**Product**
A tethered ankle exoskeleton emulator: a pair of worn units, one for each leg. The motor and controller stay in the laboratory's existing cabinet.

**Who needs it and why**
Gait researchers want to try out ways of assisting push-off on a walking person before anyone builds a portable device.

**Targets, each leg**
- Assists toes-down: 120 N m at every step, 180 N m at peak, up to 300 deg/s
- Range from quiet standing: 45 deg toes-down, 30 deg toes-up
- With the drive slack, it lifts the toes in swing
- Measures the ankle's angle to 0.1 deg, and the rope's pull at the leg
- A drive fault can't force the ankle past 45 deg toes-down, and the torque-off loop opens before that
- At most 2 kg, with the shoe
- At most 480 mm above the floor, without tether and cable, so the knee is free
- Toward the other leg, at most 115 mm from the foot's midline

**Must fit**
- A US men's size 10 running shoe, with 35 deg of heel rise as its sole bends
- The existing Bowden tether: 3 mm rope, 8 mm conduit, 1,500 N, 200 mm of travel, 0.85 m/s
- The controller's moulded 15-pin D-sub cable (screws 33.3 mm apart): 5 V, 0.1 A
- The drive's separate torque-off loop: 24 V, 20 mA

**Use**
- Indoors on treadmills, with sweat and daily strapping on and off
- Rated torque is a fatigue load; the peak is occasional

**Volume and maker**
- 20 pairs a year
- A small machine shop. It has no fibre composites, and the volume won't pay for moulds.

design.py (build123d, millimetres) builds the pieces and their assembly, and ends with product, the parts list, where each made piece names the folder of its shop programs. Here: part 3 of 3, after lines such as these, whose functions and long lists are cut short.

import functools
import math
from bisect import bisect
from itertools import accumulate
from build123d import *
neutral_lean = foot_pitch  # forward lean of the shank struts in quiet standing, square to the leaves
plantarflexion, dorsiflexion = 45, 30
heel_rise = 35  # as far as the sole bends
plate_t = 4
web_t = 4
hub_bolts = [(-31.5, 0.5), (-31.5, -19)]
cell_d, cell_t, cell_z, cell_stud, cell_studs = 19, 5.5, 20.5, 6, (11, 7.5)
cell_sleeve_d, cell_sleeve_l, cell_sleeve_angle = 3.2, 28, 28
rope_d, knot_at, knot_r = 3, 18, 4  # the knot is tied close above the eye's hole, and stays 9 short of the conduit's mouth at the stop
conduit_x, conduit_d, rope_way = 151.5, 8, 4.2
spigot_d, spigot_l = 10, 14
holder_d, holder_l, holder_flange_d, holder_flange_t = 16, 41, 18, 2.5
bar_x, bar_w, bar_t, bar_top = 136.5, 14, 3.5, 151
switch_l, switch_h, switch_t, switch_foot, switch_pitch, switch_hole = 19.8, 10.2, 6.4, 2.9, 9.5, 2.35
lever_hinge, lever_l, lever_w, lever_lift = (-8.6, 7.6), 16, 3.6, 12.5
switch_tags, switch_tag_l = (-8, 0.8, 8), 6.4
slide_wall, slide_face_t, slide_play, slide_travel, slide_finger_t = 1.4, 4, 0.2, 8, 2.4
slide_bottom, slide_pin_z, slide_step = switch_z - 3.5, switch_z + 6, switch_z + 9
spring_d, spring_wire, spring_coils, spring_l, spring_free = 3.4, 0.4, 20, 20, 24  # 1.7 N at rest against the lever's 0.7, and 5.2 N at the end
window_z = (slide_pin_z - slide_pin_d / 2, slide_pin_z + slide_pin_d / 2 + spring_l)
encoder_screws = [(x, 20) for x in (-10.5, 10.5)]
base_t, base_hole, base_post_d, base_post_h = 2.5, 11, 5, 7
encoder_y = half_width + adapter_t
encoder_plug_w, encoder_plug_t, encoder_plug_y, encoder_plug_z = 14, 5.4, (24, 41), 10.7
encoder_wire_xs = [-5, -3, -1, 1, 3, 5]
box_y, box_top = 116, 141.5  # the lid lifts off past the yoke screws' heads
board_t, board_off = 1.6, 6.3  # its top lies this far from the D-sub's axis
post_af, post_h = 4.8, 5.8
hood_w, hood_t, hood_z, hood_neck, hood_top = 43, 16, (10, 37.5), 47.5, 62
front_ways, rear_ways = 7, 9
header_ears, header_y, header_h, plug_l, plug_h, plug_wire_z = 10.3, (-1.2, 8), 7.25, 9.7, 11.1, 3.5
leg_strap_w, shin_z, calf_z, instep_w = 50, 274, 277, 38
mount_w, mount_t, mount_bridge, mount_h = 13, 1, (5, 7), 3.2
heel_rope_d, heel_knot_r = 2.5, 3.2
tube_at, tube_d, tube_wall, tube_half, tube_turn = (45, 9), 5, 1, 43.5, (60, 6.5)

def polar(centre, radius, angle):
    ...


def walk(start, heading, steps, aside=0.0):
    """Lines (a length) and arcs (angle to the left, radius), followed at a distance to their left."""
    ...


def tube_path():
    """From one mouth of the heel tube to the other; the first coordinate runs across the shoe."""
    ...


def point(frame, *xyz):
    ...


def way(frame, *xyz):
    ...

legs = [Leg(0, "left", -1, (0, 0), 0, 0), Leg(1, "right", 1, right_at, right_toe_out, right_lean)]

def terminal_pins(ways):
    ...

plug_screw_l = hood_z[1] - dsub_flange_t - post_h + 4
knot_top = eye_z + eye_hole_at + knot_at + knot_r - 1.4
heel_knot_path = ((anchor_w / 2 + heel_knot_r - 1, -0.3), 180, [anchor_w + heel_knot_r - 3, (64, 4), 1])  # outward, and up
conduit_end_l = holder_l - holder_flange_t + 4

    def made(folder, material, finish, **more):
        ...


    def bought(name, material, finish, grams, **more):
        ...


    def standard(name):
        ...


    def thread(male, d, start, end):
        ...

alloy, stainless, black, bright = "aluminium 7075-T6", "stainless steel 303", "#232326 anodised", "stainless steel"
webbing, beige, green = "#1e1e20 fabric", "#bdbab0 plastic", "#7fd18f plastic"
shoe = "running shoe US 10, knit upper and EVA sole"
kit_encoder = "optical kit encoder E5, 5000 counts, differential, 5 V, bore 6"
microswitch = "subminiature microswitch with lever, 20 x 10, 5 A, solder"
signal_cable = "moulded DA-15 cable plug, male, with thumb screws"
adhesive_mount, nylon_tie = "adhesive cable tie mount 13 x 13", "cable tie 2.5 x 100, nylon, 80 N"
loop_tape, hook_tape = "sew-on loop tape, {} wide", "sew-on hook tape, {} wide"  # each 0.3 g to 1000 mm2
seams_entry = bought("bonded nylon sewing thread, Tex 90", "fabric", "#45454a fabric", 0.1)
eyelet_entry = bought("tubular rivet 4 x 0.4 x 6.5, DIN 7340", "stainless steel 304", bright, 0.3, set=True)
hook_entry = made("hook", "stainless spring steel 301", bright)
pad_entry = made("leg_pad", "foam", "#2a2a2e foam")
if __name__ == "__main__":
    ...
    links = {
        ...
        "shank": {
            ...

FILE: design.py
            "Encoder base": (1, bought("base of the E5 kit, with aligning shoulder", "PC", "black plastic", 4, threads=[thread(False, 2, (*at, base_post_h), (*at, 0)) for at in encoder_screws])),
            "Encoder base screw": (2, standard("ISO7045 M2x6")),
            "Encoder": (1, bought(kit_encoder, "PC", "black plastic", 15)),
            "Encoder plug": (1, bought("latching plug for the E5 encoder", "PA6", "black plastic", 1.2)),
            "Encoder screw": (2, standard("ISO7045 M2x12")),
            "Box insert": (2, {"bought": "INSERT M3x4"}),
            "Box screw, thread lock": (2, standard("ISO7380 M3x12")),
            "Box lid": (1, made("box_lid", "PA12", "#2c2c2f plastic")),
            "Lid insert": (2, {"bought": "INSERT M3x4"}),
            "Lid screw": (2, standard("TAPPING 2.2x6.5")),
            "Breakout board": (1, made("board", "FR4", "green")),
            "D-sub socket": (1, bought("DA-15 socket, right-angle, for boards", "steel", "nickel", 8)),
            "Jack post": (2, bought("D-sub jack post M3", "brass", "brass", 0.9, threads=[thread(True, 3, (0, 0, 0), (0, 0, -4.5)), thread(False, 3, (0, 0, post_h), (0, 0, post_h - 4.8))])),
            "Front header": (1, bought("terminal header MC 1,5/7-GF-3,5, 8 A", "PA6", green, 2.6)),
            "Rear header": (1, bought("terminal header MC 1,5/9-GF-3,5, 8 A", "PA6", green, 3.1)),
            "Front terminal plug": (1, bought("screw terminal plug MC 1,5/7-STF-3,5, 8 A", "PA6", green, 5.6)),
            "Rear terminal plug": (1, bought("screw terminal plug MC 1,5/9-STF-3,5, 8 A", "PA6", green, 7)),
            "Signal plug shell": (1, bought(signal_cable, "steel", "nickel", 4)),
            "Signal plug": (1, bought(signal_cable, "PVC", beige, 22)),
            "Signal plug screw": (2, bought(signal_cable, "steel", beige, 2.5, threads=[thread(True, 3, (0, 0, 5 - plug_screw_l), (0, 0, -plug_screw_l))])),
            "Tie mount": (4, bought(adhesive_mount, "PA6", "white plastic", 0.3)),
            "Cable tie": (4, bought(nylon_tie, "PA6", "black plastic", 0.1, flexible=True)),
            "Shin strap": (1, made("shin_strap", "fabric", webbing)),
            "Shin pad": (1, pad_entry),
            "Shin tape": (1, bought(loop_tape.format(leg_strap_w), "fabric", webbing, 3)),
            "Shin hook tab": (1, bought(hook_tape.format(leg_strap_w), "fabric", webbing, 2.1)),
            "Shin seams": (1, seams_entry),
            "Shin bar tacks": (1, seams_entry),
            "Calf strap": (1, made("calf_strap", "fabric", webbing)),
            "Calf pad": (1, pad_entry),
            "Calf tape": (1, bought(loop_tape.format(leg_strap_w), "fabric", webbing, 3)),
            "Calf hook tab": (1, bought(hook_tape.format(leg_strap_w), "fabric", webbing, 0.9)),
            "Calf seams": (1, seams_entry),
            "Calf bar tacks": (1, seams_entry),
            "Upper eyelet": (2, eyelet_entry),
            "Upper hook": (2, hook_entry)},
        "switch slide": {
            "Switch slide": (1, made("switch_slide", "PA12", "#1c1c1f plastic")),
            "Slide pin": (1, bought("slotted spring pin ISO 8752 2 x 10, heavy duty, 2.82 kN", "spring steel", "oiled spring steel", 0.146, flexible=True)),
            "Slide insert": (2, {"bought": "INSERT M2x4"}),
            "Limit switch": (1, bought(microswitch, "pbt", "black plastic", 1.3)),
            "Limit switch terminals": (1, bought(microswitch, "brass", "silver-plated", 0.28)),
            "Switch screw, thread lock": (2, standard("ISO7045 M2x10"))},
        "switch lever": {
            "Limit switch lever": (1, bought(microswitch, "stainless steel 301", bright, 0.15))}}
    handed = {
        "foot": {
            "shoe sole": (1, lambda leg: bought(f"{leg.name} {shoe}", "foam", "white plastic", 160)),
            "shoe upper": (1, lambda leg: bought(f"{leg.name} {shoe}", "fabric", "#242427 fabric", 90)),
            "shoe lace": (1, lambda leg: bought(f"{leg.name} {shoe}", "fabric", "#303034 fabric", 4)),
            "shoe cords": (1, lambda leg: bought(f"{leg.name} {shoe}", "fabric", "#77777c fabric", 0.5))},
        "shank": {
            "sensor box": (1, lambda leg: made(f"{leg.name}_sensor_box", "PA12", "#2c2c2f plastic")),
            "return band": (2, lambda leg: bought("latex band, 4 x 2, 90 long unstretched", "rubber NR", "#5fb88f rubber", 1.3))}}
    counts = {name: entry[0] for table in (links, handed) for link in table.values() for name, entry in link.items()}
    pieces = {name: entry for link in links.values() for name, (_, entry) in link.items()}
    pieces.update({f"{leg.name.title()} {name}": entry(leg) for link in handed.values() for name, (_, entry) in link.items() for leg in legs})

    def copies(leg, name, k=None):
        """A leg's copies of a piece; with k, those on its outer (0) or inner (1) side."""
        n = counts[name]
        names = [f"{name}-{leg.index * n + i + 1}" if name in pieces else f"{leg.name.title()} {name}-{i + 1}" for i in range(n)]
        return names if k is None else names[k * n // 2:(k + 1) * n // 2]

    def one(leg, name, i=0):
        return copies(leg, name)[i]

    def strut_on(leg, s, kind="shank"):
        return one(leg, f"{'Left' if s < 0 else 'Right'} {kind} strut")

    def body(leg, link):
        return [copy for table in (links, handed) for name in table.get(link, ()) for copy in copies(leg, name)]

    def joins(leg):
        def pairs(a, b, how):
            first, second = copies(leg, a), copies(leg, b) if isinstance(b, str) else b
            return [[copy, second[i * len(second) // len(first)], how] for i, copy in enumerate(first)]

        def looped(name, struts):
            """A strap is a loop round each strut's bar: bar-tacked at the outer one, and closed by its tape at the inner one."""
            strap = one(leg, f"{name} strap")
            return [[strap, strut, "tie"] for strut in struts] + [[one(leg, f"{name} {sewn}"), strap, "sew"] for sewn in ("pad", "tape", "hook tab", "bar tacks")] + [[one(leg, f"{name} seams"), one(leg, f"{name} tape"), "sew"]]

        struts, toe_struts = ([strut_on(leg, s, kind) for s in leg.sides] for kind in ("shank", "toe"))
        seats = [one(leg, "Encoder"), struts[0], one(leg, "Yoke"), one(leg, "Switch bar")]
        return [*pairs("Toe plate", "shoe sole", "glue"), *pairs("Toe clamp", "shoe sole", "glue"), *pairs("Toe clamp standoff", "Toe clamp", "press"), *pairs("Toe tread", "Toe plate", "glue"),
                *pairs("Heel plate", "shoe sole", "glue"), *pairs("Heel tube", "Heel plate", "glue"), *pairs("Heel cushion", "Heel plate", "glue"), *pairs("Heel tread", "Heel cushion", "glue"),
                *pairs("Toe bush", toe_struts, "press"), *pairs("Carrier bush", "Carrier", "press"), *pairs("Collar", "Heel rod", "glue"),  # the collars with retaining compound
                *pairs("Ankle bearing outer ring", "Ankle fork", "glue"), *pairs("Dowel sleeve", "Hub", "glue"),  # with retaining compound too
                *pairs("Slide pin", "Switch slide", "press"),
                *pairs("Lower eyelet", toe_struts, "stake"), *pairs("Upper eyelet", struts, "stake"),
                *pairs("Lower hook", "Lower eyelet", "linked"), *pairs("Upper hook", "Upper eyelet", "linked"),
                *pairs("Drive rope end", "Rope eye, thread lock", "linked"),  # passed through the eye and knotted to itself
                *looped("Instep", toe_struts), *looped("Shin", struts), *looped("Calf", struts),
                *pairs("Leaf tie mount", "Heel leaf", "glue"), *pairs("Hub tie mount", "Hub", "glue"), *pairs("Hub cable tie", "Hub tie mount", "tie"),
                *[[copy, seat, "glue"] for copy, seat in zip(copies(leg, "Tie mount"), seats)], *pairs("Cable tie", "Tie mount", "tie"),
                *pairs("Conduit cap", "Bowden conduit end", "clamp"),
                *pairs("Encoder plug", "Encoder", "press"),  # it latches, and comes out by hand
                *pairs("Box insert", "sensor box", "press"), *pairs("Lid insert", "Box lid", "press"), *pairs("Slide insert", "Switch slide", "press"),  # knurled, and melted in
                *pairs("D-sub socket", "Breakout board", "solder"), *pairs("Front header", "Breakout board", "solder"), *pairs("Rear header", "Breakout board", "solder"),
                *pairs("Front terminal plug", "Front header", "press"), *pairs("Rear terminal plug", "Rear header", "press")]  # plugged in and held by their flange screws

    def joints(leg):
        """Ankle: plus is plantarflexion, counted from the pose as drawn; the wearer's own ankle ends dorsiflexion. Toe: plus lifts the heel."""
        n, across, flexed = leg.name, way(leg.floor, 0, 1, 0), neutral_lean - leg.lean
        swing = [-dorsiflexion - flexed, plantarflexion - flexed]
        return [{"name": f"{n} toe", "type": "hinge", "on": "toe plates", "moves": f"{n} foot", "at": point(leg.toe, 0, 0, 0), "axis": way(leg.floor, 0, -1, 0),
                 "range": [0, heel_rise], "flexes": one(leg, "shoe sole"), "holds_by": "load"},  # the struts turn on the toe pins, while the sole bends along its forefoot
                {"name": f"{n} ankle", "type": "hinge", "on": f"{n} foot", "moves": f"{n} shank", "at": point(leg.ankle, 0, 0, 0), "axis": across, "range": swing},
                {"name": f"{n} swivel", "type": "hinge", "on": f"{n} foot", "moves": f"{n} carrier", "at": point(leg.rod, 0, 0, 0), "axis": across},
                {"name": f"{n} switch slide", "type": "slide", "on": f"{n} shank", "moves": f"{n} switch slide", "at": point(leg.bar, 0, slide_pin_z, bar_t / 2), "axis": way(leg.bar, 0, 1, 0),
                 "range": [0, slide_travel]},
                {"name": f"{n} switch", "type": "hinge", "on": f"{n} switch slide", "moves": f"{n} switch lever", "at": point(leg.switch, *lever_hinge, switch_t / 2),
                 "axis": way(leg.switch, 0, 0, -1), "range": [0, 10.5]}]

    def order(leg):
        n, out = leg.name, leg.side

        def put(names, frame, direction, travel=30):
            return {"put": copies(leg, names) if isinstance(names, str) else names, "from": way(frame, *direction), "travel": travel}

        def laid(names, how):
            return {"put": copies(leg, names) if isinstance(names, str) else names, "in_place": how}

        def group(name, *steps):
            return {"group": f"{n} {name}", "steps": list(steps)}

        def unit(name):
            return [f"@{n} {name}"]

        foot, shank, up, under, ahead, behind = leg.foot, leg.shank, (0, 0, 1), (0, 0, -1), (-1, 0, 0), (1, 0, 0)
        groups, on_rod, on_yoke, on_struts, on_blanks, on_toes, last_fit = [], [], [], [], [], [], []
        for k, (s, name) in enumerate(zip(leg.sides, ("outer", "inner"))):
            mine, outside, inside = functools.partial(copies, leg, k=k), (0, s, 0), (0, -s, 0)
            rings = list(zip(mine("Ankle bearing outer ring"), mine("Ankle bearing inner ring")))
            groups += [
                group(f"{name} pivot", {"put": mine("Ankle fork")}, put(list(rings[0]), shank, outside), put(mine("Hub"), foot, under, 50), put(copies(leg, ("Encoder axle", "Inner axle")[k]), foot, outside, 40),
                      put(mine("Axle spacer"), foot, inside), put(list(rings[1]), shank, inside), put(mine("Axle washer"), foot, inside), put(mine("Axle screw, thread lock"), foot, inside),
                      put(mine("Heel leaf"), foot, under), put(mine("Leaf screw, thread lock"), foot, under), put(mine("Rope anchor"), foot, under), put(mine("Anchor screw, thread lock"), foot, under))]
            on_blanks += [put(mine("Toe bush")[:1], foot, outside), put(mine("Toe bush")[1:], foot, inside), put(mine("Lower eyelet"), foot, outside)]
            on_yoke += [put(mine("Yoke washer"), shank, outside), put(mine("Yoke screw, thread lock"), shank, outside),
                        put((unit("switch bar"), copies(leg, "Stop bar"))[k], shank, outside), put(mine("Stop bar screw, thread lock"), shank, outside)]
            on_struts += [put(unit(f"{name} pivot"), shank, inside, 40), put(mine("Fork washer"), shank, outside), put(mine("Fork screw, thread lock"), shank, outside)]
            on_toes += [put(mine("Dowel sleeve"), foot, inside), put(mine("Toe strut washer"), foot, outside), put(mine("Toe strut bolt"), foot, outside), put(mine("Toe strut nut"), foot, inside),
                        put(mine("Leaf tie mount"), foot, outside)]
            on_rod += [put(mine("Collar"), foot, outside, 100), put(mine("Rod nut"), foot, outside)]
            last_fit += [put(mine("Toe pin, thread lock"), foot, outside)]
        outward, toward_leg, board_side = (0, out, 0), (0, -out, 0), (0, -1, 0)
        lid_way = [[round(a - b, 3) for a, b in zip(point(leg.box, *p), point(leg.box, 0, 0, 0))] for p in ((0, 0, -4.5), (0, 3.8, 0), (0, 0, -15))]
        clamp_way = [[round(a - b, 3) for a, b in zip(point(leg.floor, *p), point(leg.floor, 0, 0, 0))] for p in ((2, 0, 9.4), (50, 0, -3), (150, 0, 12), (0, 0, 120))]
        groups += [
            group("carrier", {"put": copies(leg, "Carrier")}, *[put(copies(leg, "Carrier bush", k), foot, (0, s, 0)) for k, s in enumerate(leg.sides)]),
            group("load cell", {"put": copies(leg, "Load cell")}, put("Load cell nut", leg.carrier, under), put("Rope eye, thread lock", leg.carrier, up)),
            group("heel rod", {"put": copies(leg, "Heel rod")}, put(unit("carrier"), foot, outward, 110), *on_rod, put(unit("load cell"), leg.carrier, up)),
            group("lid", {"put": copies(leg, "Box lid")}, put("Lid insert", shank, up)),
            group("board", {"put": copies(leg, "D-sub socket")}, {"put": unit("lid"), "path": lid_way}, put("Jack post", shank, up), put("Breakout board", shank, (0, 1, 0)),
                  put("Front header", shank, board_side), put("Rear header", shank, board_side)),
            group("sensor box", {"put": copies(leg, "sensor box")}, put("Box insert", shank, toward_leg), put(unit("board"), shank, up, 60), put("Lid screw", shank, toward_leg)),
            group("conduit", {"put": copies(leg, "Conduit holder")}, put("Bowden conduit end", shank, up, 50), put("Conduit cap", shank, behind), put("Cap screw, thread lock", shank, behind)),
            group("slide", {"put": copies(leg, "Switch slide")}, put("Slide insert", shank, outward)),
            group("switch bar", {"put": copies(leg, "Switch bar")}, put("Slide spring", shank, outward), put(unit("slide"), shank, under, 60), put("Slide pin", shank, toward_leg)),  # dry, under the spring that a blade holds up
            group("toe clamp", {"put": copies(leg, "Toe clamp")}, put("Toe clamp standoff", leg.toe, up)),
            group("heel plate", {"put": copies(leg, "Heel plate")}, put("Heel tube", leg.floor, under)),
            group("shoe", {"put": [one(leg, f"shoe {part}") for part in ("sole", "upper", "lace", "cords")]}, {"put": unit("toe clamp"), "path": clamp_way},
                  put("Toe plate", leg.toe, under), put("Toe clamp screw, thread lock", leg.toe, under), put("Toe tread", leg.toe, under), put(unit("heel plate"), leg.floor, toward_leg, 110),
                  put("Heel cushion", leg.floor, under), put("Heel tread", leg.floor, under)),
            # Tape and tab are sewn to the flat strap, both of whose ends stay open
            *[group(f"{name.lower()} strap", {"put": copies(leg, f"{name} strap")}, put(f"{name} tape", frame, up, 60), put(f"{name} hook tab", frame, up, 60),
                    *[put(f"{name} pad", frame, ahead)] * (name != "Instep"), laid(f"{name} seams", "threaded")) for name, frame in (("Shin", leg.shin), ("Calf", leg.calf), ("Instep", leg.instep))],
            # The open straps are threaded through the two loose struts; only then is each lap bar-tacked, with the outer strut lying beside the machine's foot
            group("shank struts", {"put": [strut_on(leg, s) for s in leg.sides]}, *[put(copies(leg, "Upper eyelet", k), shank, (0, s, 0)) for k, s in enumerate(leg.sides)],
                  laid(unit("shin strap"), "threaded"), laid("Shin bar tacks", "threaded"), laid(unit("calf strap"), "threaded"), laid("Calf bar tacks", "threaded")),
            group("toe struts", {"put": [strut_on(leg, s, "toe") for s in leg.sides]}, *on_blanks,
                  laid(unit("instep strap"), "threaded"), laid("Instep bar tacks", "threaded"), put("Instep pad", leg.instep, ahead)),
            group("unit", {"put": copies(leg, "Yoke")}, put(unit("shank struts"), shank, ahead, 60), *on_yoke, *on_struts,
                  put(unit("heel rod"), foot, (0.3, 0, -1), 90), put("Rod washer", foot, up), put("Rod screw, thread lock", foot, up), put(unit("toe struts"), foot, ahead, 60), *on_toes,
                  put(copies(leg, "Limit switch") + copies(leg, "Limit switch lever") + copies(leg, "Limit switch terminals"), shank, outward), put("Switch screw, thread lock", shank, outward),
                  *[put(name, shank, outward) for name in ("Encoder adapter", "Adapter screw, thread lock", "Encoder base", "Encoder base screw", "Encoder disc")],
                  put("Disc set screw", foot, under, 14), put("Encoder", shank, outward), put("Encoder screw", shank, outward),
                  put("Encoder plug", shank, up, 12),
                  put(unit("sensor box"), shank, outward), put("Box screw, thread lock", shank, toward_leg), put("Front terminal plug", shank, (-1, 0, 0), 15), put("Rear terminal plug", shank, behind, 15),
                  put("Hub tie mount", foot, outward), *[put([copy], place, up, 8) for copy, place in zip(copies(leg, "Tie mount"), leg.mounts[1:])],
                  laid("Hub cable tie", "tied"), laid("Cable tie", "tied"),
                  put(unit("shoe"), leg.toe, under, 140), *last_fit,
                  laid("Lower hook", "opened"), laid("Upper hook", "opened"), laid("return band", "threaded"),
                  put(unit("conduit"), shank, up), put("Thumb screw", shank, behind), laid("Drive rope end", "tied"), laid("Heel rope knot", "tied"),
                  put(copies(leg, "Signal plug") + copies(leg, "Signal plug shell") + copies(leg, "Signal plug screw"), shank, up))]
        return groups + [put(unit("unit"), leg.floor, up, 450)]

    def cables(leg):
        frames = {"foot": leg.foot, "shank": leg.shank, "carrier": leg.carrier, "switch slide": leg.shank}
        s = leg.side

        def on(link, x, w, z, *heading):
            """A point of a link, w outward from the leg's middle; without a heading the cable takes that of its neighbours."""
            return [link, point(frames[link], x, s * w, z), way(frames[link], heading[0], s * heading[1], heading[2]) if heading else None]

        def at(link, frame, place, heading):
            return [link, point(frame, *place), way(frame, *heading)]

        def cable(d, finish, *through):
            for before, here, after in zip(through, through[1:], through[2:]):
                if here[2] is None:
                    turn = (Vector(here[1]) - Vector(before[1])).normalized() + (Vector(after[1]) - Vector(here[1])).normalized()
                    here[2] = [round(v, 5) for v in turn.normalized()]
            return {"d": d, "finish": finish, "through": [[f"{leg.name} {link}", p, h] for link, p, h in through]}

        def terminal(k, pin, into):
            return at("shank", leg.headers[k], (terminal_pins((front_ways, rear_ways)[k])[pin], header_y[1] + plug_l - 1, plug_wire_z), (0, -into, 0))

        def tied(k, x, rising, lift=1.5):
            return at("shank" if k else "foot", leg.mounts[k], (-s * x, 0, mount_h + lift), (0, rising, 0))

        plug_w = box_y + s * (board_off - plug_wire_z)
        fan_out = on("shank", 46, plug_w + 7, 122, 0.2, -0.85, -0.45)
        # The load cell's lead bows out over the heel leaf, for the cell leans 57 deg back from it at full plantarflexion
        slack = ([(114, 76, -7), (81, 102, 12), (46, 98, 14)], [(110, 84, -6), (78, 108, 0), (44, 100, 10)])[leg.index]
        runs = [cable(7, beige, at("shank", leg.box, (0, 0, hood_top), (0, 0, 1)), on("shank", -1, box_y, 255), on("shank", 2, box_y, 317), on("shank", 6, box_y, 350, 0.15, 0, 1)),
                cable(conduit_d, "black plastic", at("shank", leg.holder, (0, 0, holder_flange_t + conduit_end_l), (0, 0, 1)), on("shank", 148, 0, 247), on("shank", 136, 0, 303), on("shank", 123, 0, 350, -0.3, 0, 1)),
                cable(rope_d, "#d9ccae fabric", on("carrier", 0, 0, knot_top, 0, 0, 1), at("shank", leg.holder, (0, 0, -spigot_l), (0, 0, 1)), at("shank", leg.holder, (0, 0, holder_l), (0, 0, 1))),
                cable(2.2, "#e0453a plastic", at("carrier", leg.cell, (cell_d / 2 + cell_sleeve_l, 0, cell_t / 2), (1, 0, 0)), *[on("foot", *place) for place in slack],
                      tied(0, -1.5, -1), on("foot", 18, 106, -20), on("shank", 5, 118, -20), tied(1, -1.5, 1), on("shank", 2, 121, 20), on("shank", 6, 119, 40), on("shank", 6, 108, 58), tied(2, 1.9, 1),
                      on("shank", 0, 114, 81.5), on("shank", -10, 129.5, 85), on("shank", -19, 132.5, 108), on("shank", -10, 132.5, 127), on("shank", 12, 132.5, 137), on("shank", 34, 130.5, 131), fan_out)]
        runs += [cable(0.7, f"{colour} plastic", fan_out, terminal(1, k, 1)) for k, colour in enumerate(("#1fa572", "white", "#d8485a", "#202020"))]
        for k, x in enumerate((-1.45, 1.45)):
            sleeve = at("switch slide", leg.switch, (0.75 * switch_tags[-1 + k], -switch_foot - switch_tag_l - 12, switch_t / 2), (0.25 - 0.5 * k, 1, 0))
            runs.append(cable(2.7, "white plastic", terminal(1, 7 + k, -1), on("shank", 48 + 3 * k, plug_w - 2, 113), on("shank", 41 + 3 * k, 103, 131 + k), tied(3, x, 1), on("shank", 35 + 2 * k, 91, 172 - 3 * k),
                              on("shank", 56, 88, 180 - 4 * k), on("shank", 85, 80, 174 - 3 * k), on("shank", 114, 71, 163 - 3 * k), tied(4, -x, -1),
                              on("shank", bar_x + 2 - 4 * k, 67, 119), sleeve))
            runs.append(cable(3, "#18181a plastic", sleeve, at("switch slide", leg.switch, (switch_tags[-1 + k], -switch_foot - switch_tag_l, switch_t / 2), (0, 1, 0))))  # under heat-shrink
        for k, colour in enumerate(("#d8485a", "#202020", "#3f7fd0", "#1fa572", "#e8c840", "#e8802c")):
            reach, x, lift = 58 - 2 * k, -2.4 + 1.35 * (k % 3), 0.8 + 1.4 * (k // 3)
            runs.append(cable(1.3, f"{colour} plastic", terminal(0, 6 - k, -1), on("shank", -reach, plug_w - 3, 101 - 1.5 * k, 0, -0.3, -1), on("shank", -36, 100 + 1.4 * (k // 3), 80 + 1.4 * (k % 3), 1, 0, 0),
                              on("shank", -10, 100.5 + 1.4 * (k // 3), 80.5 + 1.4 * (k % 3), 1, 0, 0), tied(2, x, -1, lift), on("shank", encoder_wire_xs[k], encoder_y + encoder_plug_z, encoder_plug_y[1] - 1, 0, 0, -1)))
        knot_end = walk(*heel_knot_path)[-1]
        for side in (1, -1):
            tube = leg.floor * Pos(tube_at[0], 0, tube_at[1]) * Rot(0, 0, 90 - 90 * s * side)
            (y, z), heading = tube_path()[:2]
            runs.append(cable(heel_rope_d, "#cdb98c fabric", at("foot", leg.knot(s * side), tuple(Plane.ZY.from_local_coords(knot_end @ 1)), (0, (knot_end % 1).Y, (knot_end % 1).X)),
                              at("foot", tube, (0, -y, z), (0, *polar((0, 0), 1, 180 - heading))), at("foot", tube, (0, tube_half, 0), (0, -1, 0)), at("foot", tube, (0, 0, 0), (0, -1, 0))))
        return runs

    def stride(left_pose, right_pose, seconds):
        move = {}
        for leg, (rise, angle) in zip(legs, (left_pose, right_pose)):
            ankle = angle - neutral_lean + leg.lean
            move.update({f"{leg.name} toe": rise, f"{leg.name} ankle": ankle})
        return {"move": move, "seconds": seconds}

    rope_arm = 126
    rope_pull = round(120_000 / rope_arm)  # N at the rated 120 N m; the peak of 180 N m asks 1430 of the tether's 1500

    product = {
        "name": "Tethered ankle exoskeleton emulator, left and right unit",
        "yearly": 20,
        "part_of": "exoskeleton emulator system with off-board actuators and controller",
        "stands": False,
        "mounted": [one(leg, "Toe plate") for leg in legs],  # nothing is bolted down: the units are worn, and the wearer's weight holds the plates
        "pieces": pieces,
        "bodies": {"toe plates": [copy for leg in legs for copy in body(leg, "toe")],
                   **{f"{leg.name} {link}": body(leg, link) for leg in legs for link in ("foot", "carrier", "shank", "switch slide", "switch lever")}},
        "joins": [join for leg in legs for join in joins(leg)],
        "joints": [joint for leg in legs for joint in joints(leg)],
        "drives": [{"joint": f"{leg.name} ankle", "by": [one(leg, "Bowden conduit end"), one(leg, "Drive rope end")], "rated": 120, "peak": 180, "speed": 300} for leg in legs],
        "couples": [{"follows": f"{leg.name} swivel", "drive": f"{leg.name} ankle", "ratio": 1, "cable": True}
                    for leg in legs],
        "stops": [stop for leg in legs for stop in (
            {"joint": f"{leg.name} ankle", "at": plantarflexion - neutral_lean + leg.lean, "between": [one(leg, "Stop bar"), one(leg, "Heel rod")]},  # the switch's bar meets the rod too
            {"joint": f"{leg.name} switch slide", "at": 0, "between": [one(leg, "Slide pin"), one(leg, "Switch bar")]},
            {"joint": f"{leg.name} switch slide", "at": slide_travel, "between": [one(leg, "Switch slide"), one(leg, "Switch bar")]})],
        "followers": [{"joint": f"{leg.name} {joint}", "between": [one(leg, "Limit switch lever"), one(leg, "Heel rod")], "toward": -1} for leg in legs for joint in ("switch", "switch slide")],
        "springs": [{"copy": one(leg, "return band", k), "from": [f"{leg.name} foot", point(leg.band(s), 0, 0, 0)], "to": [f"{leg.name} shank", point(leg.band(s), 0, leg.band_length(), 0)]}
                    for leg in legs for k, s in enumerate(leg.sides)]
                   + [{"copy": one(leg, "Slide spring"), "from": [f"{leg.name} shank", point(leg.bar, 0, window_z[1], bar_t / 2)],
                       "to": [f"{leg.name} switch slide", point(leg.bar, 0, window_z[1] - spring_l, bar_t / 2)]} for leg in legs],
        # Supply: one rail to each leg, 5 V and 0.1 A, from a current-limited output of the off-board controller through the grey DA-15 cable and the breakout board.
        # Encoder (5 V, 70 mA): six coloured wires (A+, A-, B+, B-, +5 V, ground) from the front terminal plug to its latching plug.
        # Load cell (350 ohm bridge, 14 mA): the red lead, whose four cores (signal +, signal -, +5 V, ground) go to the rear terminal plug; its amplifier is off-board.
        # Limit switch (COM and NC): two white leads to the rear terminal plug. It is a dry contact in the drive's own 24 V, 20 mA torque-off loop, in series with the
        # off-board stop button; the loop crosses the board on two bare tracks, and touches neither the 5 V rail nor its ground.
        # Motor: off-board, with its own mains drive; its pull comes through the black conduit and the rope. Nothing else is powered on the leg.
        "cables": [run for leg in legs for run in cables(leg)],
        "order": [step for leg in legs for step in order(leg)],
        "show": [stride((0, -15), (0, 5), 0.9), stride((32, 25), (0, -5), 1.0), stride((0, 3), (0, -15), 1.0), stride((0, -5), (32, 25), 1.0),
                 stride((0, -20), (0, 3), 1.0), stride((35, 35), (0, -5), 0.9), stride((0, 6), (0, 0), 0.9)],
        # Both dowel sleeves go through hub and toe strut at once, with 0.02 of play at the least
        "tolerances": {name: {"datums": [[hub_bolts[0][0], sum(z for _, z in hub_bolts) / 2, lap], *[[*at, 0] for at in hub_bolts]],
                              "features": [{"at": [*at, 0], "size": "H7", "position": 0.02} for at in hub_bolts]}
                       for name, lap in (("Hub", web_t / 2), ("Left toe strut", -plate_t / 2), ("Right toe strut", plate_t / 2))},
        "spec": {"grams": 2 * (1400 + 40), "volts": 5,
                 "loads": [{"on": one(leg, "Rope eye, thread lock"), "newtons": rope_pull, "way": way(leg.carrier, 0, 0, 1)} for leg in legs]},
    }
